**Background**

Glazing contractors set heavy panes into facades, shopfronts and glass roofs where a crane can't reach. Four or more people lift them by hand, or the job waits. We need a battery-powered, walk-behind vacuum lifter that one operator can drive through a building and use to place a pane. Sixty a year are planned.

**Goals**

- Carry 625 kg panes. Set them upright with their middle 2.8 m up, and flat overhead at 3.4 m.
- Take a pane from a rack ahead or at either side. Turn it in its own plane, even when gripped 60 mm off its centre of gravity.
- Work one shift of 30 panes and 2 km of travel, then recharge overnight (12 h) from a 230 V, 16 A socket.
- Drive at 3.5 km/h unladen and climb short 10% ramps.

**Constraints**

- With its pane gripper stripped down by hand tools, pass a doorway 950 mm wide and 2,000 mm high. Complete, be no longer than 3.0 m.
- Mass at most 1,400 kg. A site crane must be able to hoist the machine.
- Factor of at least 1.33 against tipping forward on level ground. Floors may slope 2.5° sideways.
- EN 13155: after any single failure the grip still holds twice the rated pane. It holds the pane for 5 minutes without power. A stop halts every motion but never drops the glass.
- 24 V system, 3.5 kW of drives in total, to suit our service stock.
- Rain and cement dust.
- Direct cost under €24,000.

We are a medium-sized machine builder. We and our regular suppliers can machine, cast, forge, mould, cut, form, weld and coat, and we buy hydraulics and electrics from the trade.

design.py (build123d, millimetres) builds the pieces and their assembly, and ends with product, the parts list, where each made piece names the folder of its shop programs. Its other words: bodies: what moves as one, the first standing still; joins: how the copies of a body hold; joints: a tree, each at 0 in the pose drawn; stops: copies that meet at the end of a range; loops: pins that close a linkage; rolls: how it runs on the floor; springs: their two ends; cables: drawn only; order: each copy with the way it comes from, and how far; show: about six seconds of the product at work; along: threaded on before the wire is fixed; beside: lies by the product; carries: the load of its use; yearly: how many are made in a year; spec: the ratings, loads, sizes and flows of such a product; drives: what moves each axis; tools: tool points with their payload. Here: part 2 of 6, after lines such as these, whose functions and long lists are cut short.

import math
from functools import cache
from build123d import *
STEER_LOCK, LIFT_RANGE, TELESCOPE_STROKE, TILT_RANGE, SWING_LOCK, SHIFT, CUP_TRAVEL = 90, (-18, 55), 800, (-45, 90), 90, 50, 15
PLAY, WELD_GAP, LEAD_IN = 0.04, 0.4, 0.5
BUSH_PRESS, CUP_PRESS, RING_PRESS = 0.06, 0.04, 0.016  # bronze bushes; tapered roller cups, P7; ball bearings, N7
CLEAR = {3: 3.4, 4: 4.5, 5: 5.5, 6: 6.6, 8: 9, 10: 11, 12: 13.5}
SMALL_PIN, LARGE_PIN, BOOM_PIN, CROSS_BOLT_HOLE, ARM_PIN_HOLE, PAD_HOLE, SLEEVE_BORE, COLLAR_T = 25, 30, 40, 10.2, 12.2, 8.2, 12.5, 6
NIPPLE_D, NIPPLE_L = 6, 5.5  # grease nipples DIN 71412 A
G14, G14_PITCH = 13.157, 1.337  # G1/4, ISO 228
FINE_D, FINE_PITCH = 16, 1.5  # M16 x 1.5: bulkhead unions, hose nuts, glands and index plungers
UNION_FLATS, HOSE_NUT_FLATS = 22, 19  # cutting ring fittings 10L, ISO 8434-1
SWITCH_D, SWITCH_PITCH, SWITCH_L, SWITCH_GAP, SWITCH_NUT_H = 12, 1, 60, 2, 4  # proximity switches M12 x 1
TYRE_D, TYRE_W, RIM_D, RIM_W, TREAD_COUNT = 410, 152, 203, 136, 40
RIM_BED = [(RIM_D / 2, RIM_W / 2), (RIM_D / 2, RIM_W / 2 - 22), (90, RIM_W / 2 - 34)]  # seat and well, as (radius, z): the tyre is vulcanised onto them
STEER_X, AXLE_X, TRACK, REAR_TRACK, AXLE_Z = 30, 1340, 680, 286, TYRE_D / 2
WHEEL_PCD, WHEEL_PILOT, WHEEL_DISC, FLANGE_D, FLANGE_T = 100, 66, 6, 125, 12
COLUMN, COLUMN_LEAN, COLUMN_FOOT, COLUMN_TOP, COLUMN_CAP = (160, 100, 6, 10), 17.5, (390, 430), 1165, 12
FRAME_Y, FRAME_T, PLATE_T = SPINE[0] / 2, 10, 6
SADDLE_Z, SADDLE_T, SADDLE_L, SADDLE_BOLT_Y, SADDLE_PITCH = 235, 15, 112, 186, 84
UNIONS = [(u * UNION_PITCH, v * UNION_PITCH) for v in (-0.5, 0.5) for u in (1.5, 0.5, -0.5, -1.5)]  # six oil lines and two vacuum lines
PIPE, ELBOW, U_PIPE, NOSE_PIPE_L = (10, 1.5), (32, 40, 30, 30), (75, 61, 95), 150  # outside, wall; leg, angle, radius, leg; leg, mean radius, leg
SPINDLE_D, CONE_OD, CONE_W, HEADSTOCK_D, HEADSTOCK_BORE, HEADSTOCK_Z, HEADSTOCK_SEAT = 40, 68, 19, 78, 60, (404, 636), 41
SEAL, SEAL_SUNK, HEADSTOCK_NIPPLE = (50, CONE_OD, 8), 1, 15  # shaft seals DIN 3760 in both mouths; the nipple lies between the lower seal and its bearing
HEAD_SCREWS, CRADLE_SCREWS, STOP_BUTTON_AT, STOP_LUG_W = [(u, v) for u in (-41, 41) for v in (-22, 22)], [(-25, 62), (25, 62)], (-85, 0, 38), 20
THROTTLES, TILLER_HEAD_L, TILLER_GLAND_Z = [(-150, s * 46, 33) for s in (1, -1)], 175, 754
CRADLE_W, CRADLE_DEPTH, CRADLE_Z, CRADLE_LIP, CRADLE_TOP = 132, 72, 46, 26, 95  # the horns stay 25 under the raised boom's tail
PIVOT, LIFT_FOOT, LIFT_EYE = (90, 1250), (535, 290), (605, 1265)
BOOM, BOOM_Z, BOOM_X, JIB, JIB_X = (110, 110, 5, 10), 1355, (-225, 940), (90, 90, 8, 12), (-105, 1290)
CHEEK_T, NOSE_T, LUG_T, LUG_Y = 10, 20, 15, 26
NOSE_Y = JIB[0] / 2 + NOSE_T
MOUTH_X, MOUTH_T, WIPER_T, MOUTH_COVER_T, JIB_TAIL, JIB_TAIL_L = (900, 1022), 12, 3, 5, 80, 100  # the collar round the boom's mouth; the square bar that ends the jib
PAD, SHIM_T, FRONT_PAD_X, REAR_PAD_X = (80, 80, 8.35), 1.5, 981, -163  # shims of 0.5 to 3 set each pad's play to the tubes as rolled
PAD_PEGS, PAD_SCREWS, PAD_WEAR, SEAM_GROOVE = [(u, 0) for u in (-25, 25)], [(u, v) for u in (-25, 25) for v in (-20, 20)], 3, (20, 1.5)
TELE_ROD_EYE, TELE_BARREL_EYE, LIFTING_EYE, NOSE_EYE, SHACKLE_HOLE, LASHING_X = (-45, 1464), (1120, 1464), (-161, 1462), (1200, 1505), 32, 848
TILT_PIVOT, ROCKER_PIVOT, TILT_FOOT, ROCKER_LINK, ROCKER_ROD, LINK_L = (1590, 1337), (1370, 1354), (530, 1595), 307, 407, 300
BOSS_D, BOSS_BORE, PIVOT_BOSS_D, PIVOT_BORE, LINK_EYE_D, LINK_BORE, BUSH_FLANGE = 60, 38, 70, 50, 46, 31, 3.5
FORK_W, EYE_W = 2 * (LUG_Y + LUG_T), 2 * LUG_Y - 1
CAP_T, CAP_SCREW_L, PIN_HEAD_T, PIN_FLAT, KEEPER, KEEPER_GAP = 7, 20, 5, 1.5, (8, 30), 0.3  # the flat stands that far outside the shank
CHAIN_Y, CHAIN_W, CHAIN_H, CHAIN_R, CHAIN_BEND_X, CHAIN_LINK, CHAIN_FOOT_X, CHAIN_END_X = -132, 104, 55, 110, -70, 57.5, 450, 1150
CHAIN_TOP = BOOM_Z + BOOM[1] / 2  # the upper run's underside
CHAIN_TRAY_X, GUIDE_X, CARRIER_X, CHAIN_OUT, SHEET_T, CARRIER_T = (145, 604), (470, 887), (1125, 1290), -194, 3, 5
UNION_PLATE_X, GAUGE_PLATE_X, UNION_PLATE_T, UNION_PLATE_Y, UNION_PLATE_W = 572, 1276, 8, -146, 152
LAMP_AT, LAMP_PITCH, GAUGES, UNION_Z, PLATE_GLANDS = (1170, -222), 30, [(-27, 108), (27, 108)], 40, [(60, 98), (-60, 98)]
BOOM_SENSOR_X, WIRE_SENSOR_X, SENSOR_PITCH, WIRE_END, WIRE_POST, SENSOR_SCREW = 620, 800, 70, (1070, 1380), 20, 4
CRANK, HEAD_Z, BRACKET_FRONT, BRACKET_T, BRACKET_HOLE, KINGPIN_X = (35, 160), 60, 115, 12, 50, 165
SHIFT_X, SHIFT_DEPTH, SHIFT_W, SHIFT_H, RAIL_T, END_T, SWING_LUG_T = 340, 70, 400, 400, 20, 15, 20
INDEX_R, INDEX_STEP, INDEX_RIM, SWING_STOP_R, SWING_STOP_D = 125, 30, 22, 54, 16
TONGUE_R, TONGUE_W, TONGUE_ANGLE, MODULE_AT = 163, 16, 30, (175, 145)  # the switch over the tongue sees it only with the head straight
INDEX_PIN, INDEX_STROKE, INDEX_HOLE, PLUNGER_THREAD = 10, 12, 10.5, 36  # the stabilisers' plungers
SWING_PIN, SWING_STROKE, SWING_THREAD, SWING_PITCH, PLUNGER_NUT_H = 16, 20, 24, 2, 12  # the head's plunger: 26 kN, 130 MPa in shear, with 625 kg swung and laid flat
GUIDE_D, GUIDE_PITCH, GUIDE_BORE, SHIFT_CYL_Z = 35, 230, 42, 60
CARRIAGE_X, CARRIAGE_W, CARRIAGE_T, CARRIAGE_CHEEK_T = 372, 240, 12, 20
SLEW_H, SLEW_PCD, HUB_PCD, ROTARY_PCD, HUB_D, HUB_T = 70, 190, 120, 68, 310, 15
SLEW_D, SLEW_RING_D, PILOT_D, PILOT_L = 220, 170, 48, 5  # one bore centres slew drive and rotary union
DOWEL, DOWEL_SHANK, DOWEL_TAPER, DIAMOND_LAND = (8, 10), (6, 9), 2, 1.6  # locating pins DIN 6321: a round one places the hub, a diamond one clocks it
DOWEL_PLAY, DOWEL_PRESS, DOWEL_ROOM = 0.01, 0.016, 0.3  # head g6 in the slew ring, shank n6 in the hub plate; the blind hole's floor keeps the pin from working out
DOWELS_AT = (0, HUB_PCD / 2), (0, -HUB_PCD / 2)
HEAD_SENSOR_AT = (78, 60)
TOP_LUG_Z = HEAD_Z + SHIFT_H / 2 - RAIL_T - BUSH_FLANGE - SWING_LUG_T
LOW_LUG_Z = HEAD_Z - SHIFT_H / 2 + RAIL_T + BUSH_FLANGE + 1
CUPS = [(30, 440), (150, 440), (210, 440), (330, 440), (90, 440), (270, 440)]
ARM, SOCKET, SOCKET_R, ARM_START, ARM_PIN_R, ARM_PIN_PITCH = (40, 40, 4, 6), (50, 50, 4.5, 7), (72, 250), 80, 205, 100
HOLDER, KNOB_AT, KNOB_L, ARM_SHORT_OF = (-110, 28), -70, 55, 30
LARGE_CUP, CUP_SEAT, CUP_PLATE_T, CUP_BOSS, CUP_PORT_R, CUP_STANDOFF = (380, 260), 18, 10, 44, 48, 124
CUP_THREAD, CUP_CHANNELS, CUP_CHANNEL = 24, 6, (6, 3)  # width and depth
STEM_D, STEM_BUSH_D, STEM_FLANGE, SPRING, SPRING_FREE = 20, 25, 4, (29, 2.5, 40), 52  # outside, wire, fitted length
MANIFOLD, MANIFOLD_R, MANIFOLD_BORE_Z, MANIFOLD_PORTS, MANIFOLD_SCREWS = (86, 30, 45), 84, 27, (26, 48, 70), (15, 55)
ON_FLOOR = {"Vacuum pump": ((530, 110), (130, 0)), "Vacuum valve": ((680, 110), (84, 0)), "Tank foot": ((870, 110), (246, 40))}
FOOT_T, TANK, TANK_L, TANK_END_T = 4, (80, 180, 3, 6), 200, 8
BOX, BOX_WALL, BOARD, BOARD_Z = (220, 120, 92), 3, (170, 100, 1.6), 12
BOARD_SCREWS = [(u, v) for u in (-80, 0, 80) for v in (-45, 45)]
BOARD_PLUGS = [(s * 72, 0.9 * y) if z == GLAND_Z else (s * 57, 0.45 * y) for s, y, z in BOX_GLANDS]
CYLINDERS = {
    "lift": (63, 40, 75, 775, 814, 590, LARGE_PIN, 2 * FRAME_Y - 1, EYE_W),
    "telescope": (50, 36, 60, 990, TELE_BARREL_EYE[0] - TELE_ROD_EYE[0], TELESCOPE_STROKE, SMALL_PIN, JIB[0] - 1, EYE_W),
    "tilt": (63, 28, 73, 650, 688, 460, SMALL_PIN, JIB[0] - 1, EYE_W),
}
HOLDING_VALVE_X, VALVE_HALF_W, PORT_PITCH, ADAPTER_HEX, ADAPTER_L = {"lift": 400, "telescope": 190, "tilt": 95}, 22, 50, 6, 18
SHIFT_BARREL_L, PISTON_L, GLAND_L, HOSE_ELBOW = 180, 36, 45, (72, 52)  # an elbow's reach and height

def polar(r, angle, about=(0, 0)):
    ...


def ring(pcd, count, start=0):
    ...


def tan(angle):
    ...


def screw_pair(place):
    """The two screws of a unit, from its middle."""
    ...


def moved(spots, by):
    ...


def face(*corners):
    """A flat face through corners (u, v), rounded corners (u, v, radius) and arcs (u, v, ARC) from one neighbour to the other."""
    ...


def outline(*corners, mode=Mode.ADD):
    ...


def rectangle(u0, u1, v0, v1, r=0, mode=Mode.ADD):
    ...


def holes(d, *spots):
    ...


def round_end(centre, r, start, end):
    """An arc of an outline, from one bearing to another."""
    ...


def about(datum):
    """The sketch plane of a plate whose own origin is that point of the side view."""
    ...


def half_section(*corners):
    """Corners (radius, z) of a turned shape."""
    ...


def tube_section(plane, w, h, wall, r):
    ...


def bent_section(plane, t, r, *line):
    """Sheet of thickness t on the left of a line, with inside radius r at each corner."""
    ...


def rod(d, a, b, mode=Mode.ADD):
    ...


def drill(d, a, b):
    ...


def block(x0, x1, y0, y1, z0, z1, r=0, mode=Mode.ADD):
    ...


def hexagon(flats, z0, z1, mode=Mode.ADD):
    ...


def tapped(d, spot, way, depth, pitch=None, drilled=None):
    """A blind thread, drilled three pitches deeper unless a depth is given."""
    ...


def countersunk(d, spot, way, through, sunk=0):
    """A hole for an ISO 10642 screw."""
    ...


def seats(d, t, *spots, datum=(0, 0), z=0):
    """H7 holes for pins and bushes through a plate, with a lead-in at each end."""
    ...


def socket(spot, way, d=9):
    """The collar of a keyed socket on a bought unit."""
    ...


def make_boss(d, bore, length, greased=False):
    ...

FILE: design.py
def make_lift_lug():
    root = BOOM_Z - BOOM[1] / 2 - LIFT_EYE[1]
    with BuildPart() as p:
        with BuildSketch():
            outline((62, root), (-95, root), (-95, root - 8), *round_end((0, 0), 33, 232, 325), (62, root - 8))
        extrude(amount=LUG_T)
        seats(LARGE_PIN, LUG_T, (0, 0))
    return p.part


def make_telescope_lug():
    root = CHAIN_TOP - TELE_ROD_EYE[1]
    with BuildPart() as p:
        with BuildSketch():
            outline((-58, root), (62, root), *round_end((0, 0), 33, 25, 158))
        extrude(amount=LUG_T)
        seats(SMALL_PIN, LUG_T, (0, 0))
    return p.part


def make_lifting_eye():
    """A crane lifts the machine level on a two-leg sling: one pin through both eyes, one through both nose plates."""
    root = CHAIN_TOP - LIFTING_EYE[1]
    with BuildPart() as p:
        with BuildSketch():
            outline((-40, root), (48, root), *round_end((0, 0), 36, 15, 175))
            holes(SHACKLE_HOLE, (0, 0))
        extrude(amount=CHEEK_T)
    return p.part


LASHING_LOOP = (10, 88, 35, 15)  # rod, span, depth, bend radius


def make_lashing_loop():
    d, span, depth, r = LASHING_LOOP
    with BuildPart() as p:
        with BuildLine(Plane.XZ):
            FilletPolyline((-span / 2, 0), (-span / 2, -depth), (span / 2, -depth), (span / 2, 0), radius=r)
        with BuildSketch(Plane.XY.shift_origin((-span / 2, 0, 0))):
            Circle(d / 2)
        sweep()
    return p.part


def make_chain_tray():
    inner = -BOOM[0] / 2 - CHEEK_T
    with BuildPart() as p:
        extrude(bent_section(Plane.YZ, SHEET_T, SHEET_T + 1, (inner - SHEET_T, 85), (inner - SHEET_T, 0), (CHAIN_OUT, 0), (CHAIN_OUT, -42)), CHAIN_TRAY_X[1] - CHAIN_TRAY_X[0], dir=(1, 0, 0))
        extrude(Plane.XZ * face((370, 26, 10), (500, 26), (500, 100), (370, 100)), 100, both=True, mode=Mode.SUBTRACT)  # way in for the lift cylinder's pin cap
        for s in (1, -1):
            x = CHAIN_FOOT_X + 18 - CHAIN_TRAY_X[0]
            drill(CLEAR[6], (x, CHAIN_Y + s * 30, 0), (x, CHAIN_Y + s * 30, -SHEET_T))
    return p.part


def make_union_plate():
    half = UNION_PLATE_W / 2
    with BuildPart() as p:
        with BuildSketch():
            outline((-half, 0, 5), (half, 0, 5), (half, 114, 8), (-half, 114, 8))
            holes(FINE_D, *moved(UNIONS, (0, UNION_Z)), *PLATE_GLANDS)
        extrude(amount=UNION_PLATE_T)
    return p.part


def make_pipe(first, angle, r, last):
    """Hydraulic tube that starts up along z and bends toward x."""
    with BuildPart() as p:
        with BuildLine(Plane.XZ):
            Line((0, 0), (0, first))
            bend = CenterArc((r, first), r, 180, -angle)
            Line(bend @ 1, bend @ 1 + (bend % 1) * last)
        with BuildSketch():
            Circle(PIPE[0] / 2)
            holes(PIPE[0] - 2 * PIPE[1], (0, 0))
        sweep()
    return p.part


def make_elbow_pipe():
    return make_pipe(*ELBOW)


INNER_U, OUTER_U = [(U_PIPE[0], 180, U_PIPE[1] + v, U_PIPE[2]) for _, v in UNIONS[::4]]


def make_inner_return_pipe():
    return make_pipe(*INNER_U)


def make_outer_return_pipe():
    return make_pipe(*OUTER_U)


def make_nose_pipe():
    with BuildPart() as p:
        rod(PIPE[0], (0, 0, 0), (0, 0, NOSE_PIPE_L))
        drill(PIPE[0] - 2 * PIPE[1], (0, 0, 0), (0, 0, NOSE_PIPE_L))
    return p.part


def make_guide_floor():
    inner = -BOOM[0] / 2
    with BuildPart() as p:
        extrude(bent_section(Plane.YZ, SHEET_T, SHEET_T + 1, (inner, -45), (inner, 0), (CHAIN_OUT, 0)), GUIDE_X[1] - GUIDE_X[0] - 50, dir=(1, 0, 0))
    return p.part


def make_guide_cover():
    half, height = CHAIN_Y - CHAIN_OUT, CHAIN_H + 10
    with BuildPart() as p:
        extrude(bent_section(Plane.YZ, SHEET_T, SHEET_T + 1, (half, 0), (half, height), (-half, height), (-half, 0)), GUIDE_X[1] - GUIDE_X[0], dir=(1, 0, 0))
    return p.part


# Inner boom and tilt linkage

def make_jib_tube():
    with BuildPart() as p:
        extrude(tube_section(Plane.YZ.offset(JIB_X[0]), *JIB), JIB_X[1] - JIB_X[0])
    return p.part


def make_jib_tail():
    half, end = JIB_TAIL / 2, JIB_X[0] - REAR_PAD_X
    with BuildPart() as p:
        block(end - JIB_TAIL_L, end, -half, half, -half, half)
        for y, z in ((0, 1), (-1, 0), (0, -1), (1, 0)):
            for u, v in PAD_SCREWS:
                tapped(5, (u, y * half + z * v, z * half + y * v), (0, -y, -z), 11)
    return p.part


def make_pad_plate(t, d, spots):
    with BuildPart() as p:
        with BuildSketch():
            RectangleRounded(PAD[0], PAD[1], 4)
            holes(d, *spots)
        extrude(amount=t)
    return p.part


def make_front_pad():  # shut in between the tube's end and the mouth cover; the screws' tips keep it in the middle
    return make_pad_plate(PAD[2], PAD_HOLE, PAD_PEGS)


def make_front_shim():
    return make_pad_plate(SHIM_T, CLEAR[8], PAD_PEGS)


def make_rear_shim():
    return make_pad_plate(SHIM_T, CLEAR[5], PAD_SCREWS)


def make_rear_pad():  # the groove clears the boom's seam and leads the load toward its corners
    w, depth = SEAM_GROOVE
    with BuildPart() as p:
        add(make_pad_plate(PAD[2], CLEAR[5], PAD_SCREWS))
        block(-PAD[0], PAD[0], -w / 2, w / 2, PAD[2] - depth, PAD[2], mode=Mode.SUBTRACT)
        for u, v in PAD_SCREWS:
            countersunk(5, (u, v, PAD[2]), (0, 0, -1), PAD[2], PAD_WEAR)
    return p.part


def make_nose_plate():
    low = BOOM_Z - BOOM[1] / 2
    with BuildPart() as p:
        with BuildSketch(about(TILT_PIVOT)):
            outline((1042, low, 4), *round_end(TILT_PIVOT, TILT_PIVOT[1] - low, -90, 62), (1510, CHAIN_TOP, 30), (1300, CHAIN_TOP, 15), (1282, 1513, 30), (1150, 1612, 60), (1050, 1625, 100),
                    *round_end(TILT_FOOT, 30, 90, 270), (1062, 1565, 25), (1084, 1440, 15), (1042, CHAIN_TOP, 4))
            holes(SHACKLE_HOLE, NOSE_EYE)
        extrude(amount=NOSE_T)
        tapped(SENSOR_SCREW, (WIRE_END[0] - TILT_PIVOT[0], WIRE_END[1] - TILT_PIVOT[1], 0), (0, 0, 1), 9)
        seats(BOOM_PIN, NOSE_T, TILT_PIVOT, datum=TILT_PIVOT)
        seats(LARGE_PIN, NOSE_T, ROCKER_PIVOT, datum=TILT_PIVOT)
        seats(SMALL_PIN, NOSE_T, TILT_FOOT, TELE_BARREL_EYE, datum=TILT_PIVOT)
    return p.part


def make_chain_carrier():
    inner = -NOSE_Y
    with BuildPart() as p:
        extrude(bent_section(Plane.YZ, CARRIER_T, CARRIER_T + 1, (inner, -60), (inner, 0), (LAMP_AT[1] - 30, 0)), CARRIER_X[1] - CARRIER_X[0], dir=(1, 0, 0))
        for s in (1, -1):
            x, lamp = CHAIN_END_X + 18 - CARRIER_X[0], LAMP_AT[0] + s * LAMP_PITCH / 2 - CARRIER_X[0]
            drill(CLEAR[6], (x, CHAIN_Y + s * 30, 0), (x, CHAIN_Y + s * 30, -CARRIER_T))
            drill(CLEAR[5], (lamp, LAMP_AT[1], 0), (lamp, LAMP_AT[1], -CARRIER_T))
    return p.part


def make_gauge_plate():
    half = UNION_PLATE_W / 2
    with BuildPart() as p:
        with BuildSketch():
            outline((-half, 0), (half, 0), (half, 132, 22), (-half, 132, 22))
            holes(FINE_D, *moved(UNIONS, (0, UNION_Z)), *PLATE_GLANDS)
            holes(G14, *GAUGES)
        extrude(amount=UNION_PLATE_T)
    return p.part


def make_rocker_plate():
    with BuildPart() as p:
        with BuildSketch():
            outline(*round_end((0, 0), 42, 88, 272), *round_end((ROCKER_ROD, 0), 28, -88, 88))
            holes(BOSS_D + WELD_GAP, (0, 0))
        extrude(amount=LUG_T)
        seats(SMALL_PIN, LUG_T, (ROCKER_LINK, 0), (ROCKER_ROD, 0))
    return p.part


def make_rocker_boss():
    return make_boss(BOSS_D, BOSS_BORE, FORK_W, greased=True)


def make_bracket_boss():
    return make_boss(PIVOT_BOSS_D, PIVOT_BORE, FORK_W, greased=True)


def make_link_bar():
    with BuildPart() as p:
        with BuildSketch():
            rectangle(10, LINK_L - 10, -19, 19)
            holes(LINK_EYE_D, (0, 0), (LINK_L, 0))
        extrude(amount=SWING_LUG_T)
    return p.part


def make_link_eye():
    return make_boss(LINK_EYE_D, LINK_BORE, EYE_W)


def make_flanged_bush(d, seat, length, flange_d, flange_t):
    r, outer = (d + BUSH_PRESS) / 2, (seat + BUSH_PRESS) / 2  # the bore closes to size as it is pressed in
    with BuildPart() as p:
        revolve(half_section((r, 0.5 - length), (r + 0.5, -length), (outer - 0.5, -length), (outer, 0.5 - length), (outer, 0), (flange_d / 2, 0), (flange_d / 2, flange_t), (r + 0.5, flange_t), (r, flange_t - 0.5)))
    return p.part


def make_pivot_bush():
    return make_flanged_bush(BOOM_PIN, PIVOT_BORE, 35, 64, (BOOM[0] - COLUMN[1] - 1) / 2)


def make_fork_bush():
    return make_flanged_bush(LARGE_PIN, BOSS_BORE, SWING_LUG_T, 50, BUSH_FLANGE)


def make_tilt_bush():
    return make_flanged_bush(BOOM_PIN, PIVOT_BORE, 30, 62, BUSH_FLANGE)


def make_guide_bush():
    return make_flanged_bush(GUIDE_D + PLAY, GUIDE_BORE, 30, 52, BUSH_FLANGE)


def make_stem_bush():
    return make_flanged_bush(STEM_D, STEM_BUSH_D, SOCKET[0], 32, STEM_FLANGE)


def make_link_bush():
    r, outer = (SMALL_PIN + BUSH_PRESS) / 2, (LINK_BORE + BUSH_PRESS) / 2
    with BuildPart() as p:
        end = [(r, 0.5), (r + 0.5, 0), (outer - 0.5, 0), (outer, 0.5)]
        revolve(half_section(*end, *[(u, EYE_W - v) for u, v in end[::-1]]))
    return p.part


def make_pin(d, grip):
    """A headed pin from quenched and tempered bar, tapped for its cap's screw. A keeper beside the head's flat stops it turning."""
    r, head = (d - PLAY) / 2, d / 2 + 6
    with BuildPart() as p:
        revolve(half_section((0, -grip), (r - 1, -grip), (r, 1 - grip), (r, 0), (head, 0), (head, PIN_HEAD_T - 1), (head - 1, PIN_HEAD_T), (0, PIN_HEAD_T)))
        tapped(8, (0, 0, -grip), (0, 0, 1), 16)
        block(-d, -d / 2 - PIN_FLAT, -d, d, 0, PIN_HEAD_T, mode=Mode.SUBTRACT)
    return p.part


def make_pin_keeper():
    with BuildPart() as p:
        with BuildSketch():
            rectangle(-KEEPER[0], 0, -KEEPER[1] / 2, KEEPER[1] / 2, 1)
        extrude(amount=PIN_HEAD_T)
    return p.part


PINS = {"Boom pin": (BOOM_PIN, BOOM[0] + 2 * CHEEK_T), "Lift foot pin": (LARGE_PIN, 2 * (FRAME_Y + FRAME_T)), "Lift eye pin": (LARGE_PIN, FORK_W), "Nose pin": (LARGE_PIN, 2 * NOSE_Y),
        "Barrel pin": (SMALL_PIN, 2 * NOSE_Y), "Link pin": (SMALL_PIN, FORK_W), "Kingpin": (LARGE_PIN, SHIFT_H)}


def make_boom_pin():
    return make_pin(*PINS["Boom pin"])


def make_lift_foot_pin():
    return make_pin(*PINS["Lift foot pin"])


def make_lift_eye_pin():
    return make_pin(*PINS["Lift eye pin"])


def make_nose_pin():
    return make_pin(*PINS["Nose pin"])


def make_barrel_pin():
    return make_pin(*PINS["Barrel pin"])


def make_link_pin():
    return make_pin(*PINS["Link pin"])


def make_kingpin():
    return make_pin(*PINS["Kingpin"])


def make_cap(d):
    with BuildPart() as p:
        revolve(half_section((0, 0), (d / 2, 0), (d / 2, CAP_T - 1.5), (d / 2 - 1.5, CAP_T), (0, CAP_T)))
        countersunk(8, (0, 0, CAP_T), (0, 0, -1), CAP_T)
    return p.part


def make_boom_pin_cap():
    return make_cap(52)


def make_pin_cap():
    return make_cap(38)


def make_guide_cap():
    return make_cap(46)


# Head

def make_bracket_plate():
    with BuildPart() as p:
        with BuildSketch():
            outline((BRACKET_FRONT, LOW_LUG_Z), (BRACKET_FRONT, TOP_LUG_Z + SWING_LUG_T), (46, TOP_LUG_Z + SWING_LUG_T, 60), (-10, 165, 60), (-8, 70, 80), (-56, 5, 45), (-15, -85, 60), (45, LOW_LUG_Z, 60))
            holes(PIVOT_BOSS_D + WELD_GAP, (0, 0))
            holes(BRACKET_HOLE, (66, -64))
        extrude(amount=LUG_T)
        for s in (1, -1):
            tapped(SENSOR_SCREW, (HEAD_SENSOR_AT[0], HEAD_SENSOR_AT[1] + s * SENSOR_PITCH / 2, 0), (0, 0, 1), 9)
        seats(SMALL_PIN, LUG_T, CRANK)
    return p.part


def make_bracket_front():
    with BuildPart() as p:
        with BuildSketch():
            rectangle(-54, 54, LOW_LUG_Z, TOP_LUG_Z + SWING_LUG_T, 2)
            rectangle(-16, 16, -70, 160, 15, Mode.SUBTRACT)
        extrude(amount=BRACKET_T)
    return p.part


def swing_lug_outline(r):
    root = BRACKET_FRONT + BRACKET_T - KINGPIN_X
    outline((root, 54), (root, -54), (-25, -r, 10), *round_end((0, 0), r, -90, 90), (-25, r, 10))


def make_index_lug():
    with BuildPart() as p:
        with BuildSketch():
            swing_lug_outline(INDEX_R + INDEX_RIM)
            with PolarLocations(TONGUE_R - TONGUE_W / 2, 1, TONGUE_ANGLE):
                RectangleRounded(2 * TONGUE_W + 4, TONGUE_W, 3)
        extrude(amount=SWING_LUG_T)
        seats(BOSS_BORE, SWING_LUG_T, (0, 0))
        seats(SWING_PIN, SWING_LUG_T, *[polar(INDEX_R, a) for a in range(-SWING_LOCK, SWING_LOCK + 1, INDEX_STEP)])
    return p.part


def make_slotted_lug():
    with BuildPart() as p:
        with BuildSketch():
            swing_lug_outline(80)
            short = math.degrees(2 / SWING_STOP_R)  # the slot is 4 wider than its stop screw
            SlotArc(CenterArc((0, 0), SWING_STOP_R, short - SWING_LOCK, 2 * (SWING_LOCK - short), mode=Mode.PRIVATE), SWING_STOP_D + 4, mode=Mode.SUBTRACT)
        extrude(amount=SWING_LUG_T)
        seats(BOSS_BORE, SWING_LUG_T, (0, 0))
    return p.part


def rail_outline():
    rear, front = SHIFT_X - SHIFT_DEPTH / 2 - KINGPIN_X, SHIFT_X + SHIFT_DEPTH / 2 - KINGPIN_X
    outline((rear, -SHIFT_W / 2, 3), (front, -SHIFT_W / 2, 3), (front, SHIFT_W / 2, 3), (rear, SHIFT_W / 2, 3), (rear, 150, 30), *round_end((0, 0), 42, 125, 235), (rear, -150, 30))


def make_top_rail():
    with BuildPart() as p:
        with BuildSketch():
            rail_outline()
            holes(SWING_THREAD, (INDEX_R, 0))
            holes(SWITCH_D, polar(TONGUE_R, TONGUE_ANGLE))
        extrude(amount=RAIL_T)
        for s in (1, -1):
            tapped(SENSOR_SCREW, (MODULE_AT[0], MODULE_AT[1] + s * SENSOR_PITCH / 2, RAIL_T), (0, 0, -1), 9)
        seats(LARGE_PIN, RAIL_T, (0, 0))
    return p.part


def make_bottom_rail():
    with BuildPart() as p:
        with BuildSketch():
            rail_outline()
            holes(SWING_STOP_D, (SWING_STOP_R, 0))
        extrude(amount=RAIL_T)
        seats(LARGE_PIN, RAIL_T, (0, 0))
    return p.part


def make_frame_end():
    with BuildPart() as p:
        with BuildSketch():
            Rectangle(SHIFT_DEPTH, SHIFT_H - 2 * RAIL_T)
        extrude(amount=END_T)
        seats(GUIDE_D, END_T, (0, -GUIDE_PITCH / 2), (0, GUIDE_PITCH / 2))
        countersunk(12, (0, SHIFT_CYL_Z, END_T), (0, 0, -1), END_T)
    return p.part


def make_guide_bar():  # h6 shafting, in the H7 holes of the frame ends
    half = SHIFT_W / 2
    with BuildPart() as p:
        rod(GUIDE_D, (0, 0, -half), (0, 0, half))
        for s in (1, -1):
            tapped(8, (0, 0, s * half), (0, 0, -s), 16)
    return p.part


def make_carriage_plate():
    with BuildPart() as p:
        with BuildSketch():
            RectangleRounded(CARRIAGE_W, 304, 8)
            holes(CLEAR[10], *ring(SLEW_PCD, 6, 30))
            holes(6, *ring(ROTARY_PCD, 2))
        extrude(amount=CARRIAGE_T)
        seats(PILOT_D, CARRIAGE_T, (0, 0))
    return p.part


def carriage_cheek_outline():
    front = CARRIAGE_X - SHIFT_X
    outline((front, -148), (front, 148), (-33, 148, 30), (-33, -148, 30))


def make_rod_cheek():
    with BuildPart() as p:
        with BuildSketch():
            carriage_cheek_outline()
            holes(CLEAR[10], (0, SHIFT_CYL_Z))
        extrude(amount=CARRIAGE_CHEEK_T)
        seats(GUIDE_BORE, CARRIAGE_CHEEK_T, (0, -GUIDE_PITCH / 2), (0, GUIDE_PITCH / 2))
    return p.part


def make_open_cheek():
    with BuildPart() as p:
        with BuildSketch():
            carriage_cheek_outline()
            rectangle(-70, 23, SHIFT_CYL_Z - 23, SHIFT_CYL_Z + 23, 22, Mode.SUBTRACT)
        extrude(amount=CARRIAGE_CHEEK_T)
        seats(GUIDE_BORE, CARRIAGE_CHEEK_T, (0, -GUIDE_PITCH / 2), (0, GUIDE_PITCH / 2))
    return p.part


# Cup frame

def make_hub_plate():
    with BuildPart() as p:
        with BuildSketch():
            Circle(HUB_D / 2)
            rectangle(-17, 17, -13.5, 13.5, 6, Mode.SUBTRACT)  # drives the rotary union
            holes(CLEAR[12], *ring(HUB_PCD, 8, 22.5))
            holes(CLEAR[5], *[(s * (MANIFOLD_R + u), 0) for u in MANIFOLD_SCREWS for s in (1, -1)])
        extrude(amount=HUB_T)
        seats(DOWEL_SHANK[0], HUB_T, *DOWELS_AT)
    return p.part


def make_arm_socket():
    with BuildPart() as p:
        extrude(tube_section(Plane.YZ.offset(SOCKET_R[0]), *SOCKET), SOCKET_R[1] - SOCKET_R[0])
        drill(ARM_PIN_HOLE, (ARM_PIN_R, 0, -30), (ARM_PIN_R, 0, 30))
    return p.part


def make_arm(radius):
    with BuildPart() as p:
        extrude(tube_section(Plane.YZ.offset(ARM_START), *ARM), radius - ARM_SHORT_OF - ARM_START)
        for x in (ARM_PIN_R - ARM_PIN_PITCH, ARM_PIN_R):
            drill(ARM_PIN_HOLE, (x, 0, -30), (x, 0, 30))
        drill(CLEAR[10], (radius + KNOB_AT, 30, 0), (radius + KNOB_AT, 10, 0))  # the knob passes this wall and presses on the other
    return p.part


def make_long_arm():
    return make_arm(CUPS[0][1])


def make_cup_holder():
    with BuildPart() as p:
        extrude(tube_section(Plane.YZ.offset(HOLDER[0]), *SOCKET), HOLDER[1] - HOLDER[0])
        seats(STEM_BUSH_D, SOCKET[1], (0, 0), z=-SOCKET[1] / 2)
        drill(CLEAR[10], (KNOB_AT, 30, 0), (KNOB_AT, 15, 0))
    return p.part


STEM_L = CUP_STANDOFF - CUP_SEAT - CUP_BOSS  # from the holder's front to the cup's boss


def make_cup_stem():  # from quenched and tempered bar
    r, stop, collar, tip = (STEM_D - PLAY) / 2, STEM_FLANGE + CUP_TRAVEL, STEM_FLANGE + SPRING[2], STEM_L + 3 + CUP_THREAD
    with BuildPart() as p:
        revolve(half_section((0, -SOCKET[0]), (r - 0.5, -SOCKET[0]), (r, 0.5 - SOCKET[0]), (r, stop), (11.5, stop), (11.5, collar), (15, collar), (15, collar + 4), (11, collar + 4), (11, STEM_L),
                             (6.5, STEM_L), (6.5, STEM_L + 3), (8, STEM_L + 3), (8, tip - 1.5), (6.5, tip), (0, tip)))
        tapped(8, (0, 0, -SOCKET[0]), (0, 0, 1), 16)
    return p.part


def make_cup_spring():
    with BuildPart() as p:
        d, wire, length = SPRING
        revolve(half_section((d / 2 - wire, 0), (d / 2, 0), (d / 2, length), (d / 2 - wire, length)))
    return p.part


def make_cup_plate(d):
    """The plate of a bought suction pad."""
    r, raised = d / 2, CUP_PLATE_T + 4
    with BuildPart() as p:
        revolve(half_section((0, 0), (r, 0), (r, CUP_PLATE_T - 1), (r - 1, CUP_PLATE_T), (0.68 * r + 4, CUP_PLATE_T), (0.68 * r, raised), (22, raised), (22, CUP_BOSS - 1), (21, CUP_BOSS), (0, CUP_BOSS)))
        tapped(16, (0, 0, CUP_BOSS), (0, 0, -1), CUP_THREAD + 6)
        drill(G14, (CUP_PORT_R, 0, 0), (CUP_PORT_R, 0, raised))
    return p.part


def make_large_cup_plate():
    return make_cup_plate(LARGE_CUP[1])


def cup_seal_corners(lip_d, plate_d):
    """The lip meets the glass at z = 0; the flat ring inside it is the friction pad, and the bead is pushed on over the plate's rim."""
    lip, seat, top = lip_d / 2, plate_d / 2, CUP_SEAT + CUP_PLATE_T
    return [(62, CUP_SEAT), (62, CUP_SEAT - 6), (seat + 14, CUP_SEAT - 6, 30), (lip - 4, 0), (lip, 0), (lip - 0.3, 4, 2), ((lip + seat) / 2 + 4, 17, 60), (seat + 6, top + 4, 8), (seat - 7, top + 4, 2), (seat - 7, top), (seat, top), (seat, CUP_SEAT)]


def cup_channels(lip_d, plate_d):
    """They lead the vacuum across the friction pad to the lip once the pad lies on the glass."""
    w, floor = CUP_CHANNEL[0], CUP_SEAT - 6 + CUP_CHANNEL[1]
    side = face((55, 1), (lip_d / 2 - 10, 1), (plate_d / 2 + 14, floor), (55, floor))
    return [Rot(0, 0, 360 * k / CUP_CHANNELS) * Solid.extrude(Plane.XZ.offset(-w / 2) * side, (0, -w, 0)) for k in range(CUP_CHANNELS)]


def make_cup_seal(cup):
    with BuildPart() as p:
        revolve(half_section(*cup_seal_corners(*cup)))
        add(cup_channels(*cup), mode=Mode.SUBTRACT)
    return p.part


def make_large_cup_seal():
    return make_cup_seal(LARGE_CUP)


def make_manifold():
    length, w, h = MANIFOLD
    with BuildPart() as p:
        block(0, length, -w / 2, w / 2, 0, h)
        tapped(G14, (0, 0, MANIFOLD_BORE_Z), (1, 0, 0), 12, G14_PITCH, length - 8)
        for x in MANIFOLD_PORTS:
            tapped(G14, (x, 0, h), (0, 0, -1), 9, G14_PITCH, h - MANIFOLD_BORE_Z - 3)
        for x in MANIFOLD_SCREWS:
            tapped(5, (x, 0, 0), (0, 0, 1), 12)
    return p.part


# Vacuum tanks and control board

def make_tank_tube():
    with BuildPart() as p:
        extrude(tube_section(Plane.YZ, *TANK), TANK_L / 2, both=True)
    return p.part


def make_tank_end():
    with BuildPart() as p:
        with BuildSketch():
            RectangleRounded(TANK[0], TANK[1], TANK[3])
        extrude(amount=TANK_END_T)
    return p.part


def make_tank_port_end():
    with BuildPart() as p:
        with BuildSketch():
            RectangleRounded(TANK[0], TANK[1], TANK[3])
            holes(G14, (0, 30))
        extrude(amount=TANK_END_T)
    return p.part


def make_tank_foot():
    with BuildPart() as p:
        with BuildSketch():
            RectangleRounded(266, 60, 6)
            holes(CLEAR[6], *screw_pair(ON_FLOOR["Tank foot"]))
        extrude(amount=FOOT_T)
    return p.part


def make_control_board():
    with BuildPart() as p:
        with BuildSketch():
            Rectangle(BOARD[0], BOARD[1])
            holes(3.2, *BOARD_SCREWS)
            holes(3, *moved([(s * 6.2, -3.2) for s in (1, -1)], BOARD_PLUGS[2]))  # pegs of the supply's plug
        extrude(amount=BOARD[2])
    return p.part


# Bought: fasteners

CAP_HEAD, HEX_FLATS = {3: 5.5, 4: 7, 5: 8.5, 6: 10, 8: 13, 10: 16, 12: 18, 16: 24}, {5: 8, 6: 10, 10: 16, 12: 18, 16: 24}
KEY = {3: 2.5, 4: 3, 5: 4, 6: 5, 8: 6, 10: 8, 12: 10, 16: 14}


def shank(d, length):
    revolve(half_section((0, 0), (0, -length), (d / 2 - 0.1 * d, -length), (d / 2, 0.1 * d - length), (d / 2, 0)))


@cache
def make_cap_screw(d, length):
    with BuildPart() as p:
        shank(d, length)
        revolve(half_section((0, 0), (CAP_HEAD[d] / 2, 0), (CAP_HEAD[d] / 2, 0.9 * d), (CAP_HEAD[d] / 2 - 0.1 * d, d), (0, d)))
        hexagon(KEY[d], 0.45 * d, d, Mode.SUBTRACT)
    return p.part


@cache
def make_button_screw(d, length):
    r = {5: 4.75, 6: 5.25, 8: 7}[d]
    with BuildPart() as p:
        shank(d, length)
        revolve(half_section((0, 0), (r, 0), (r, 0.08 * d), (0.75 * r, 0.42 * d, 0.6 * d), (0.42 * r, 0.55 * d), (0, 0.55 * d)))
        hexagon(KEY[d] - 1.5, 0.2 * d, d, Mode.SUBTRACT)
    return p.part


@cache
def make_sunk_screw(d, length):
    with BuildPart() as p:
        shank(d, length)
        revolve(half_section((0, 0), (0, -0.62 * d), (d / 2, -0.62 * d), (1.12 * d, 0)))
        hexagon(KEY[d] - 1, -0.44 * d, 0, Mode.SUBTRACT)
    return p.part


@cache
def make_hex_bolt(d, length):
    with BuildPart() as p:
        shank(d, length)
        hexagon(HEX_FLATS[d], 0, {10: 6.4, 12: 7.5}[d])
    return p.part

@cache
def make_nut(d, locking=True):
    high = {5: 4.7, 6: 5.2, 10: 8.4, 12: 10.8, 16: 14.8}[d]
    with BuildPart() as p:
        hexagon(HEX_FLATS[d], 0, high)
        if locking:
            rod(0.94 * HEX_FLATS[d], (0, 0, high), (0, 0, high + 0.3 * d))
        drill(d, (0, 0, 0), (0, 0, 2 * d))
    return p.part


@cache
def make_ring(bore, outside, width, corner=0):
    """A washer, or a ring of a ball bearing."""
    with BuildPart() as p:
        revolve(half_section((bore / 2, 0, corner), (outside / 2, 0, corner), (outside / 2, width, corner), (bore / 2, width, corner)))
    return p.part


def make_bearing_cone():
    with BuildPart() as p:
        revolve(half_section((SPINDLE_D / 2, 0, 1), (27, 0), (31.5, 4.5), (28, CONE_W - 1), (SPINDLE_D / 2 + 4, CONE_W - 1), (SPINDLE_D / 2 + 4, CONE_W), (SPINDLE_D / 2, CONE_W)))
    return p.part


def make_bearing_cup():
    with BuildPart() as p:
        revolve(half_section((31.55, 4.5), (CONE_OD / 2, 4.5), (CONE_OD / 2, CONE_W, 1), (28.05, CONE_W), (28.05, CONE_W - 1)))
    return p.part


def make_locknut():
    with BuildPart() as p:
        revolve(half_section((SPINDLE_D / 2, 0), (25, 0), (29, 2.5), (29, 9), (SPINDLE_D / 2, 9)))
        with PolarLocations(29, 4):
            Box(5, 6, 30, mode=Mode.SUBTRACT)
    return p.part


def make_thin_nut(d, flats, high):
    with BuildPart() as p:
        hexagon(flats, 0, high)
        drill(d, (0, 0, 0), (0, 0, high))
    return p.part


def make_dowel():
    """Its origin is the shoulder under its head."""
    r, high, stem, deep = (DOWEL[0] - DOWEL_PLAY) / 2, DOWEL[1], (DOWEL_SHANK[0] + DOWEL_PRESS) / 2, DOWEL_SHANK[1]
    with BuildPart() as p:
        revolve(half_section((0, -deep), (stem - LEAD_IN, -deep), (stem, LEAD_IN - deep), (stem, 0), (r, 0), (r, high - DOWEL_TAPER), (r - DOWEL_TAPER * tan(15), high), (0, high)))
    return p.part


def make_diamond_pin():
    """It bears on two lands only, which lie across the line to the round pin."""
    r, land = DOWEL[0] / 2, DIAMOND_LAND / 2
    with BuildPart() as p:
        add(make_dowel())
        for s in (1, -1):
            relief = face((-r, s * land), (0, s * (land + r * tan(30))), (r, s * land), (r, s * 2 * r), (-r, s * 2 * r))
            extrude(relief, DOWEL[1], dir=(0, 0, 1), mode=Mode.SUBTRACT)
    return p.part


def make_shaft_seal():
    (bore, outside, w), lip = SEAL, 2
    with BuildPart() as p:
        revolve(half_section((bore / 2 + 1, 0), (outside / 2, 0, 0.5), (outside / 2, w, 0.5), (bore / 2 + 1, w), (bore / 2, w - lip), (bore / 2, lip)))
    return p.part


def make_wire_post():
    with BuildPart() as p:
        shank(SENSOR_SCREW, 8)
        hexagon(7, 0, WIRE_POST)
        drill(SENSOR_SCREW, (0, 0, WIRE_POST), (0, 0, WIRE_POST - 8))
    return p.part


def make_index_plunger():
    with BuildPart() as p:
        rod(FINE_D, (0, 0, -PLUNGER_THREAD), (0, 0, 0))
        hexagon(19, 0, 12)
        drill(INDEX_PIN + 0.1, (0, 0, -PLUNGER_THREAD), (0, 0, 12))
    return p.part


def make_index_pin():
    reach = PLUNGER_THREAD + INDEX_STROKE
    with BuildPart() as p:
        revolve(half_section((0, -reach), (INDEX_PIN / 2 - 1, -reach), (INDEX_PIN / 2, 1 - reach), (INDEX_PIN / 2, 12), (9, 12), (9, 26, 2), (16.5, 31, 2), (16.5, 41, 4), (0, 42)))
    return p.part


SWING_BODY, SWING_PLUG = 28, (0, 26, 18)


def make_swing_plunger():
    with BuildPart() as p:
        rod(SWING_THREAD, (0, 0, -PLUNGER_THREAD), (0, 0, 0))
        hexagon(27, 0, SWING_BODY)
        rod(8, (0, 0, SWING_PLUG[2]), SWING_PLUG)  # its switch sees the pin only when fully home
        drill(SWING_PIN, (0, 0, -PLUNGER_THREAD), (0, 0, SWING_BODY))
    return p.part


def make_swing_pin():
    r, reach, top = (SWING_PIN - PLAY) / 2, PLUNGER_THREAD + SWING_STROKE, SWING_BODY
    with BuildPart() as p:
        revolve(half_section((0, -reach), (r - 1, -reach), (r, 3 - reach), (r, top), (12, top), (12, top + 16, 2), (21, top + 22, 2), (21, top + 34, 4), (0, top + 35)))
    return p.part


def make_star_knob():
    with BuildPart() as p:
        rod(10, (0, 0, -KNOB_L), (0, 0, 0))
        revolve(half_section((0, 0), (10, 0), (11, 12), (25, 16, 2), (25, 30, 5), (0, 32)))
        with PolarLocations(29, 7):
            Cylinder(8, 120, mode=Mode.SUBTRACT)
    return p.part


# Bought: wheels and axle

def make_tyre():  # solid from rim to tread
    r, w = TYRE_D / 2, TYRE_W / 2
    side = [*RIM_BED[::-1], (116, RIM_W / 2), (145, w, 50), (186, w - 3, 12), (r - 9, w - 18)]
    lug, gap = 12, 1.7  # half a block's length, half a groove's width
    with BuildPart() as p:
        revolve(half_section(*side, *[(c[0], -c[1], *c[2:]) for c in side[::-1]]))
        blocks = [Solid.extrude(Plane.YZ.offset(r - 12) * face((4 - lug, z - 13 + gap), (4 + lug, z - 13 + gap), (lug - 4, z), (4 + lug, z + 13 - gap), (4 - lug, z + 13 - gap), (-4 - lug, z)), (12 - abs(z) / 26, 0, 0)) for z in (-26, 0, 26)]
        blocks += [Solid.extrude(Plane.XZ.offset(-4 - lug) * face((r - 12, s * (39 + gap)), (r - 2, s * (39 + gap)), (r - 5, s * (w - 15)), (r - 16, s * (w - 3)), (r - 30, s * w), (r - 30, s * (w - 6)), (r - 15, s * (w - 16))), (0, -2 * lug, 0)) for s in (1, -1)]
        add([at * one for one in blocks for at in PolarLocations(0, TREAD_COUNT)], clean=False)
    return p.part


def make_rim():
    r, w = RIM_D / 2, RIM_W / 2
    outside = [(112, w + 4), (112, w), *RIM_BED]
    inside = [(87, w - 33, 4), (r - 3, w - 21, 4), (r - 3, w + 4, 4)]
    with BuildPart() as p:
        revolve(half_section(*outside, *[(u, -v) for u, v in outside[::-1]], *[(c[0], -c[1], c[2]) for c in inside[::-1]], *inside))
        revolve(half_section((WHEEL_PILOT / 2, 0, 1), (68, 0), (78, 12), (88, 12), (88, 12 + WHEEL_DISC), (76, 12 + WHEEL_DISC), (66, WHEEL_DISC), (WHEEL_PILOT / 2, WHEEL_DISC)))
        for u, v in ring(WHEEL_PCD, 4, 45):
            drill(CLEAR[12], (u, v, 0), (u, v, WHEEL_DISC))
    return p.part


MOTOR_AT = (-122, 25)  # from the axle
MOTOR_X = AXLE_X + MOTOR_AT[0]


def make_transaxle():
    end, (mx, mz), pad = TRACK / 2 - FLANGE_T - 1, MOTOR_AT, SADDLE_Z - AXLE_Z
    with BuildPart() as p:
        rod(56, (0, -end, 0), (0, end, 0))
        extrude(Plane.XZ.offset(50) * face(*round_end((0, 0), 82, -111, 88), *round_end(MOTOR_AT, 62, 88, 249)), 80, dir=(0, -1, 0))
        rod(120, (0, -50, 0), (0, -20, 0))
        for s in (1, -1):
            y = s * SADDLE_BOLT_Y
            block(-SADDLE_L / 2, SADDLE_L / 2, y - 19, y + 19, pad - 20, pad, 5)
            for x in (-SADDLE_PITCH / 2, SADDLE_PITCH / 2):
                drill(CLEAR[12], (x, y, pad - 20), (x, y, pad))
            drill(30.1, (0, s * end, 0), (0, s * (end - 181), 0))
    return p.part


def make_traction_motor():
    with BuildPart() as p:
        revolve(half_section((0, 0), (60, 0), (60, 14), (57, 14), (57, 135), (60, 135), (60, 150), (48, 150), (48, 188, 4), (0, 188)))  # the brake is at its end
        block(-25, 25, 50, 76, 30, 80, 4)
    return p.part


def make_half_shaft():
    with BuildPart() as p:
        pilot = (WHEEL_PILOT - 0.1) / 2
        revolve(half_section((0, -FLANGE_T - 181), (15, -FLANGE_T - 181), (15, -FLANGE_T), (FLANGE_D / 2, -FLANGE_T), (FLANGE_D / 2, 0), (pilot, 0), (pilot, 10), (24, 12), (22, 30, 8), (0, 32)))
        for u, v in ring(WHEEL_PCD, 4, 45):
            drill(12, (u, v, 0), (u, v, -FLANGE_T))
    return p.part


def make_tiller_head():
    with BuildPart() as p:
        for x, w, h in ((0, 104, 76), (-60, 108, 76), (-130, 140, 76), (-TILLER_HEAD_L, 128, 74)):
            with BuildSketch(Plane.YZ.offset(x)):
                RectangleRounded(w, h, 12)
        loft()
        for s in (1, -1):
            grip = [(-135, 55, 6, 34, 25), (-145, 100, 4, 26, 20), (-156, 145, -8, 21, 18), (-166, 182, -23, 18, 16), (-168, 190, -27, 10, 9)]
            loft([Plane(origin=(x, s * y, z), x_dir=(1, 0, 0), z_dir=(0, s, 0)) * Face(Wire(Edge.make_ellipse(a, b))) for x, y, z, a, b in grip])
            guard = Edge.make_spline([(-45, s * 45, 0), (-70, s * 115, -6), (-115, s * 165, -18), (-160, s * 174, -20)])
            sweep(Plane(origin=guard @ 0, z_dir=guard % 0) * Face(Wire.make_circle(10)), guard)
        for v, z in HEAD_SCREWS:
            drill(6, (0, v, z), (-17, v, z))
        rod(29.6, (-1, 0, 0), (PLATE_T + 3, 0, 0))  # spigot, which also guards the cable
        drill(24, (PLATE_T + 3, 0, 0), (-60, 0, 0))
        x, y, z = STOP_BUTTON_AT
        block(x - 20, x + 20, -20, 20, z, z + 5, mode=Mode.SUBTRACT)
        drill(22, (x, y, z), (x, y, z - 30))
        for x, y, z in THROTTLES:
            block(x - 26, x + 18, y - 14, y + 14, z, z + 9, mode=Mode.SUBTRACT)
    return p.part


def make_belly_switch():
    with BuildPart() as p:
        block(-34, 0, -38, 38, -36, 36)
        fillet([e for e in p.edges() if e.center().X < -1], 8)
    return p.part


def make_throttle():
    with BuildPart() as p:
        extrude(Plane.XZ * face((-16, 0), (14, 0), (16, 8, 3), (0, 5, 6), (-24, 12, 3)), 13, both=True)
    return p.part


def make_stop_button():
    with BuildPart() as p:
        revolve(half_section((0, -26), (11, -26), (11, 0), (15, 0), (15, 10), (10, 10), (10, 17), (20, 17, 1), (20, 31, 6), (0, 33)))
    return p.part


def make_transmitter():
    """Two sticks, the keys for grip and release, a display and a stop button lie inside the guard.

    Its foot fits the cradle. While it is parked there, its cradle switch stops the lift at 10 degrees, with the boom over 100 above it.
    """
    foot_h, deck, guard = CRADLE_TOP - CRADLE_Z, 105, 150
    with BuildPart() as p:
        for z, depth, w in ((0, 58, CRADLE_W - 8), (foot_h, 58, CRADLE_W - 8), (deck - 20, 118, 204), (deck, 122, 210)):
            with BuildSketch(Plane.XY.offset(z)):
                RectangleRounded(depth, w, 12)
        loft(ruled=True)
        block(26, 52, -48, 48, deck, deck + 34, 5)
        rod(26, (-8, 0, deck), (-8, 0, deck + 18))
        for s in (1, -1):
            rod(40, (0, s * 62, deck), (0, s * 62, deck + 12))
            rod(16, (0, s * 62, deck), (0, s * 62, deck + 40))
            for y in (24, 80):
                rod(16, (-42, s * y, deck), (-42, s * y, deck + 6))
        with BuildLine() as loop:
            FilletPolyline((-48, 92, deck - 8), (-40, 116, guard), (58, 108, guard), (58, -108, guard), (-40, -116, guard), (-48, -92, deck - 8), radius=24)
        sweep(Plane(origin=loop.line @ 0, z_dir=loop.line % 0) * Face(Wire.make_circle(8)), loop.line)
    return p.part


# Bought: cylinders. A barrel's origin is its eye, and the rod comes out along x.

def valve_ports(name):
    """On the side of the holding valve that faces right; the lift cylinder's hoses come from below."""
    y = {"telescope": VALVE_HALF_W, "tilt": -VALVE_HALF_W}.get(name)
    return [(HOLDING_VALVE_X[name] + s * PORT_PITCH / 2, y, CYLINDERS[name][2] / 2 + 20) for s in (-1, 1) if y]


def make_barrel(name):
    bore, rod_d, outside, length, closed, stroke, pin, width, _ = CYLINDERS[name]
    r, mouth = outside / 2, length - GLAND_L
    side = -1 if name == "lift" else 1
    valve = HOLDING_VALVE_X[name]
    with BuildPart() as p:
        rod(outside, (pin - 5, 0, 0), (length, 0, 0))
        rod(outside + 5, (mouth, 0, 0), (length - 6, 0, 0))
        rod(2 * pin, (0, -width / 2, 0), (0, width / 2, 0))
        top = side * (r + 36)
        block(valve - 35, valve + 35, -VALVE_HALF_W, VALVE_HALF_W, *sorted((side * (r - 6), top)), 3)  # load-holding valve
        rod(20, (valve, -34, top - side * 16), (valve, 34, top - side * 16))
        rod(10, (valve, 0, top - side * 9 + side * 3), (mouth - 15, 0, top - side * 9 + side * 3))  # pipe to the rod side
        rod(18, (mouth - 15, 0, side * (r - 4)), (mouth - 15, 0, top + side * 4))
        for x, y, z in valve_ports(name):
            drill(G14, (x, y, z), (x, y - math.copysign(12, y), z))
        drill(pin + 0.05, (0, -width, 0), (0, width, 0))
        drill(bore, (mouth - stroke - PISTON_L, 0, 0), (mouth, 0, 0))
        drill(rod_d + 0.1, (mouth, 0, 0), (length, 0, 0))
    return p.part


def make_piston_rod(name):
    """Its origin is its own eye."""
    bore, rod_d, _, length, closed, stroke, pin, _, width = CYLINDERS[name]
    end = length - GLAND_L - stroke - PISTON_L - closed
    with BuildPart() as p:
        rod(rod_d, (end, 0, 0), (-pin / 2, 0, 0))
        rod(bore - 0.1, (end, 0, 0), (end + PISTON_L, 0, 0))
        rod(pin + 24, (0, -width / 2, 0), (0, width / 2, 0))
        drill(pin + 0.05, (0, -width, 0), (0, width, 0))
    return p.part


def make_shift_barrel():
    with BuildPart() as p:
        rod(42, (0, 0, 0), (0, 0, SHIFT_BARREL_L))
        for z in (36, 158):
            rod(16, (0, 0, z), (-36, 0, z))
        drill(12, (0, 0, 0), (0, 0, 22))
        drill(32, (0, 0, 34), (0, 0, 34 + 2 * SHIFT + 24))
        drill(20.1, (0, 0, 100), (0, 0, SHIFT_BARREL_L))
    return p.part


SHIFT_ROD_END = SHIFT_W / 2 - END_T + CARRIAGE_W / 2 - CARRIAGE_CHEEK_T - 5


def make_shift_rod():
    with BuildPart() as p:
        rod(20, (0, 0, 34 + SHIFT), (0, 0, SHIFT_ROD_END))
        rod(31.9, (0, 0, 34 + SHIFT), (0, 0, 58 + SHIFT))
        drill(10, (0, 0, SHIFT_ROD_END), (0, 0, SHIFT_ROD_END - 20))
    return p.part


# Bought: cable chain, one run of links whose bend rolls half the telescope's stroke along the tray, its hoses unchanged in length.

def chain_links(places, w, h, wall):
    """Side plates and cross bars; every other link is an inner one."""
    pieces = []
    for k, at in enumerate(places):
        y = w / 2 - 1.2 * (k % 2)
        plate = Plane.XZ * face(*[(u * (CHAIN_LINK / 2 + 12), v * (h / 2 - 0.4 * (k % 2)), 16) for u, v in ((-1, -1), (1, -1), (1, 1), (-1, 1))])
        pieces += [at * Pos(0, s * y, 0) * Solid.extrude(plate, (0, -s * (wall - 1.2 * (k % 2)), 0)) for s in (1, -1)]
        pieces += [at * Pos(-9, 0.5 - y, z) * Solid.make_box(18, 2 * y - 1, 2) for z in (0.6 - h / 2, h / 2 - 2.6)]
    return pieces


def make_fixed_chain():
    """Lower run, bend and the upper run as far as the guide's end. Its origin is the middle of the bend."""
    low, high = round((CHAIN_FOOT_X - CHAIN_BEND_X) / CHAIN_LINK), int((GUIDE_X[1] - CHAIN_BEND_X) / CHAIN_LINK)
    places = [Pos((k + 0.5) * CHAIN_LINK, 0, -CHAIN_R) for k in range(low)][::-1]
    places += [Rot(0, 30 * k + 15, 0) * Pos(0, 0, -CHAIN_R + 2) for k in range(6)]
    places += [Pos((k + 0.5) * CHAIN_LINK, 0, CHAIN_R) for k in range(high)]
    end, base = CHAIN_FOOT_X - CHAIN_BEND_X, -CHAIN_R - CHAIN_H / 2
    with BuildPart() as p:
        add(chain_links(places, CHAIN_W, CHAIN_H, 3), clean=False)
        block(end - 20, end + 30, 1 - CHAIN_W / 2, CHAIN_W / 2 - 1, base, base + FOOT_T)
        for s in (1, -1):
            drill(CLEAR[6], (end + 18, s * 30, base), (end + 18, s * 30, base + FOOT_T))
    return p.part


def make_moving_chain():
    """Its origin is the middle of its end, at the nose."""
    count, base = round((CHAIN_END_X - CHAIN_BEND_X - 60) / CHAIN_LINK), -CHAIN_H / 2
    with BuildPart() as p:
        add(chain_links([Pos(-(k + 0.5) * CHAIN_LINK, 0, 0) for k in range(count)], CHAIN_W - 7, CHAIN_H - 6, 4), clean=False)
        block(-20, 30, 4.5 - CHAIN_W / 2, CHAIN_W / 2 - 4.5, base, base + FOOT_T + 2)
        for s in (1, -1):
            drill(CLEAR[6], (18, s * 30, base), (18, s * 30, base + FOOT_T + 2))
    return p.part


# Bought: on the head

WORM_AT, SLEW_SOCKETS = (85, 115, 29), (132, 108)  # the worm housing's half length, and its place over the slew axis


def make_slew_housing():
    r, gap, pilot = SLEW_D / 2, SLEW_RING_D / 2 + 0.1, (PILOT_D - PLAY) / 2
    with BuildPart() as p:
        revolve(half_section((20, -PILOT_L), (pilot - LEAD_IN, -PILOT_L), (pilot, LEAD_IN - PILOT_L), (pilot, 0), (r, 0), (r, 50, 5), (gap + 6, 56), (gap, 56), (gap, 22), (20, 22)))
        rod(54, (-WORM_AT[0], *WORM_AT[1:]), WORM_AT)
        for u, v in ring(SLEW_PCD, 6, 30):
            drill(10, (u, v, 0), (u, v, 20))
    return p.part


def make_slew_ring():
    with BuildPart() as p:
        r = SLEW_RING_D / 2
        revolve(half_section((24, 22.05), (r, 22.05), (r, SLEW_H - 1), (r - 1, SLEW_H), (24, SLEW_H)))
        for u, v in DOWELS_AT:  # H7
            drill(DOWEL[0], (u, v, SLEW_H), (u, v, SLEW_H - DOWEL[1] - DOWEL_ROOM))
        for u, v in ring(HUB_PCD, 8, 22.5):
            drill(12, (u, v, SLEW_H), (u, v, SLEW_H - 24))
    return p.part


def make_slew_motor():
    with BuildPart() as p:
        revolve(half_section((0, 0), (28, 0), (28, 62), (26, 62), (26, 150, 5), (0, 150)))
        for z in SLEW_SOCKETS:  # bus, power
            socket((0, -25, z), (0, -1, 0))
    return p.part


def make_rotary_stator():
    with BuildPart() as p:
        rod(48, (0, 0, 0), (0, 0, -60))
        block(-42, 42, -14, 14, -FOOT_T, 0, 8)
        for z in (-22, -46):
            rod(16, (0, 0, z), (0, -34, z))
        rod(PILOT_D - PLAY, (0, 0, 0), (0, 0, PILOT_L))
        drill(30.1, (0, 0, PILOT_L), (0, 0, -54))
        for u, v in ring(ROTARY_PCD, 2):
            drill(CLEAR[6], (u, v, 0), (u, v, -FOOT_T))
    return p.part


def make_rotary_rotor():
    flats = CARRIAGE_T + SLEW_H
    with BuildPart() as p:
        rod(30, (0, 0, -53.9), (0, 0, flats + 50))
        rod(38, (0, 0, flats - 8), (0, 0, flats))
        for s in (1, -1):
            block(-20, 20, *sorted((s * 13, s * 20)), flats, flats + 50, mode=Mode.SUBTRACT)
    return p.part


@cache
def make_grease_nipple():
    with BuildPart() as p:
        revolve(half_section((1, -NIPPLE_L), (NIPPLE_D / 2, -NIPPLE_L), (NIPPLE_D / 2, 3), (2.3, 4.5), (2.3, 5.5), (3.25, 7.5, 2), (2.2, 10), (1, 10)))
        hexagon(7, 0, 3)
        drill(2, (0, 0, 0), (0, 0, 3))
    return p.part


def make_fitting():
    with BuildPart() as p:
        rod(G14, (0, 0, -7), (0, 0, 0))
        hexagon(16, 0, 8)
        rod(14, (0, 0, 8), (0, 0, 18))
        drill(6, (0, 0, -7), (0, 0, 18))
    return p.part


def make_port_adapter():
    with BuildPart() as p:
        rod(G14, (0, 0, -10), (0, 0, 0))
        hexagon(HOSE_NUT_FLATS, 0, ADAPTER_HEX)
        rod(FINE_D, (0, 0, ADAPTER_HEX), (0, 0, ADAPTER_L))
        drill(7, (0, 0, -10), (0, 0, ADAPTER_L))
    return p.part
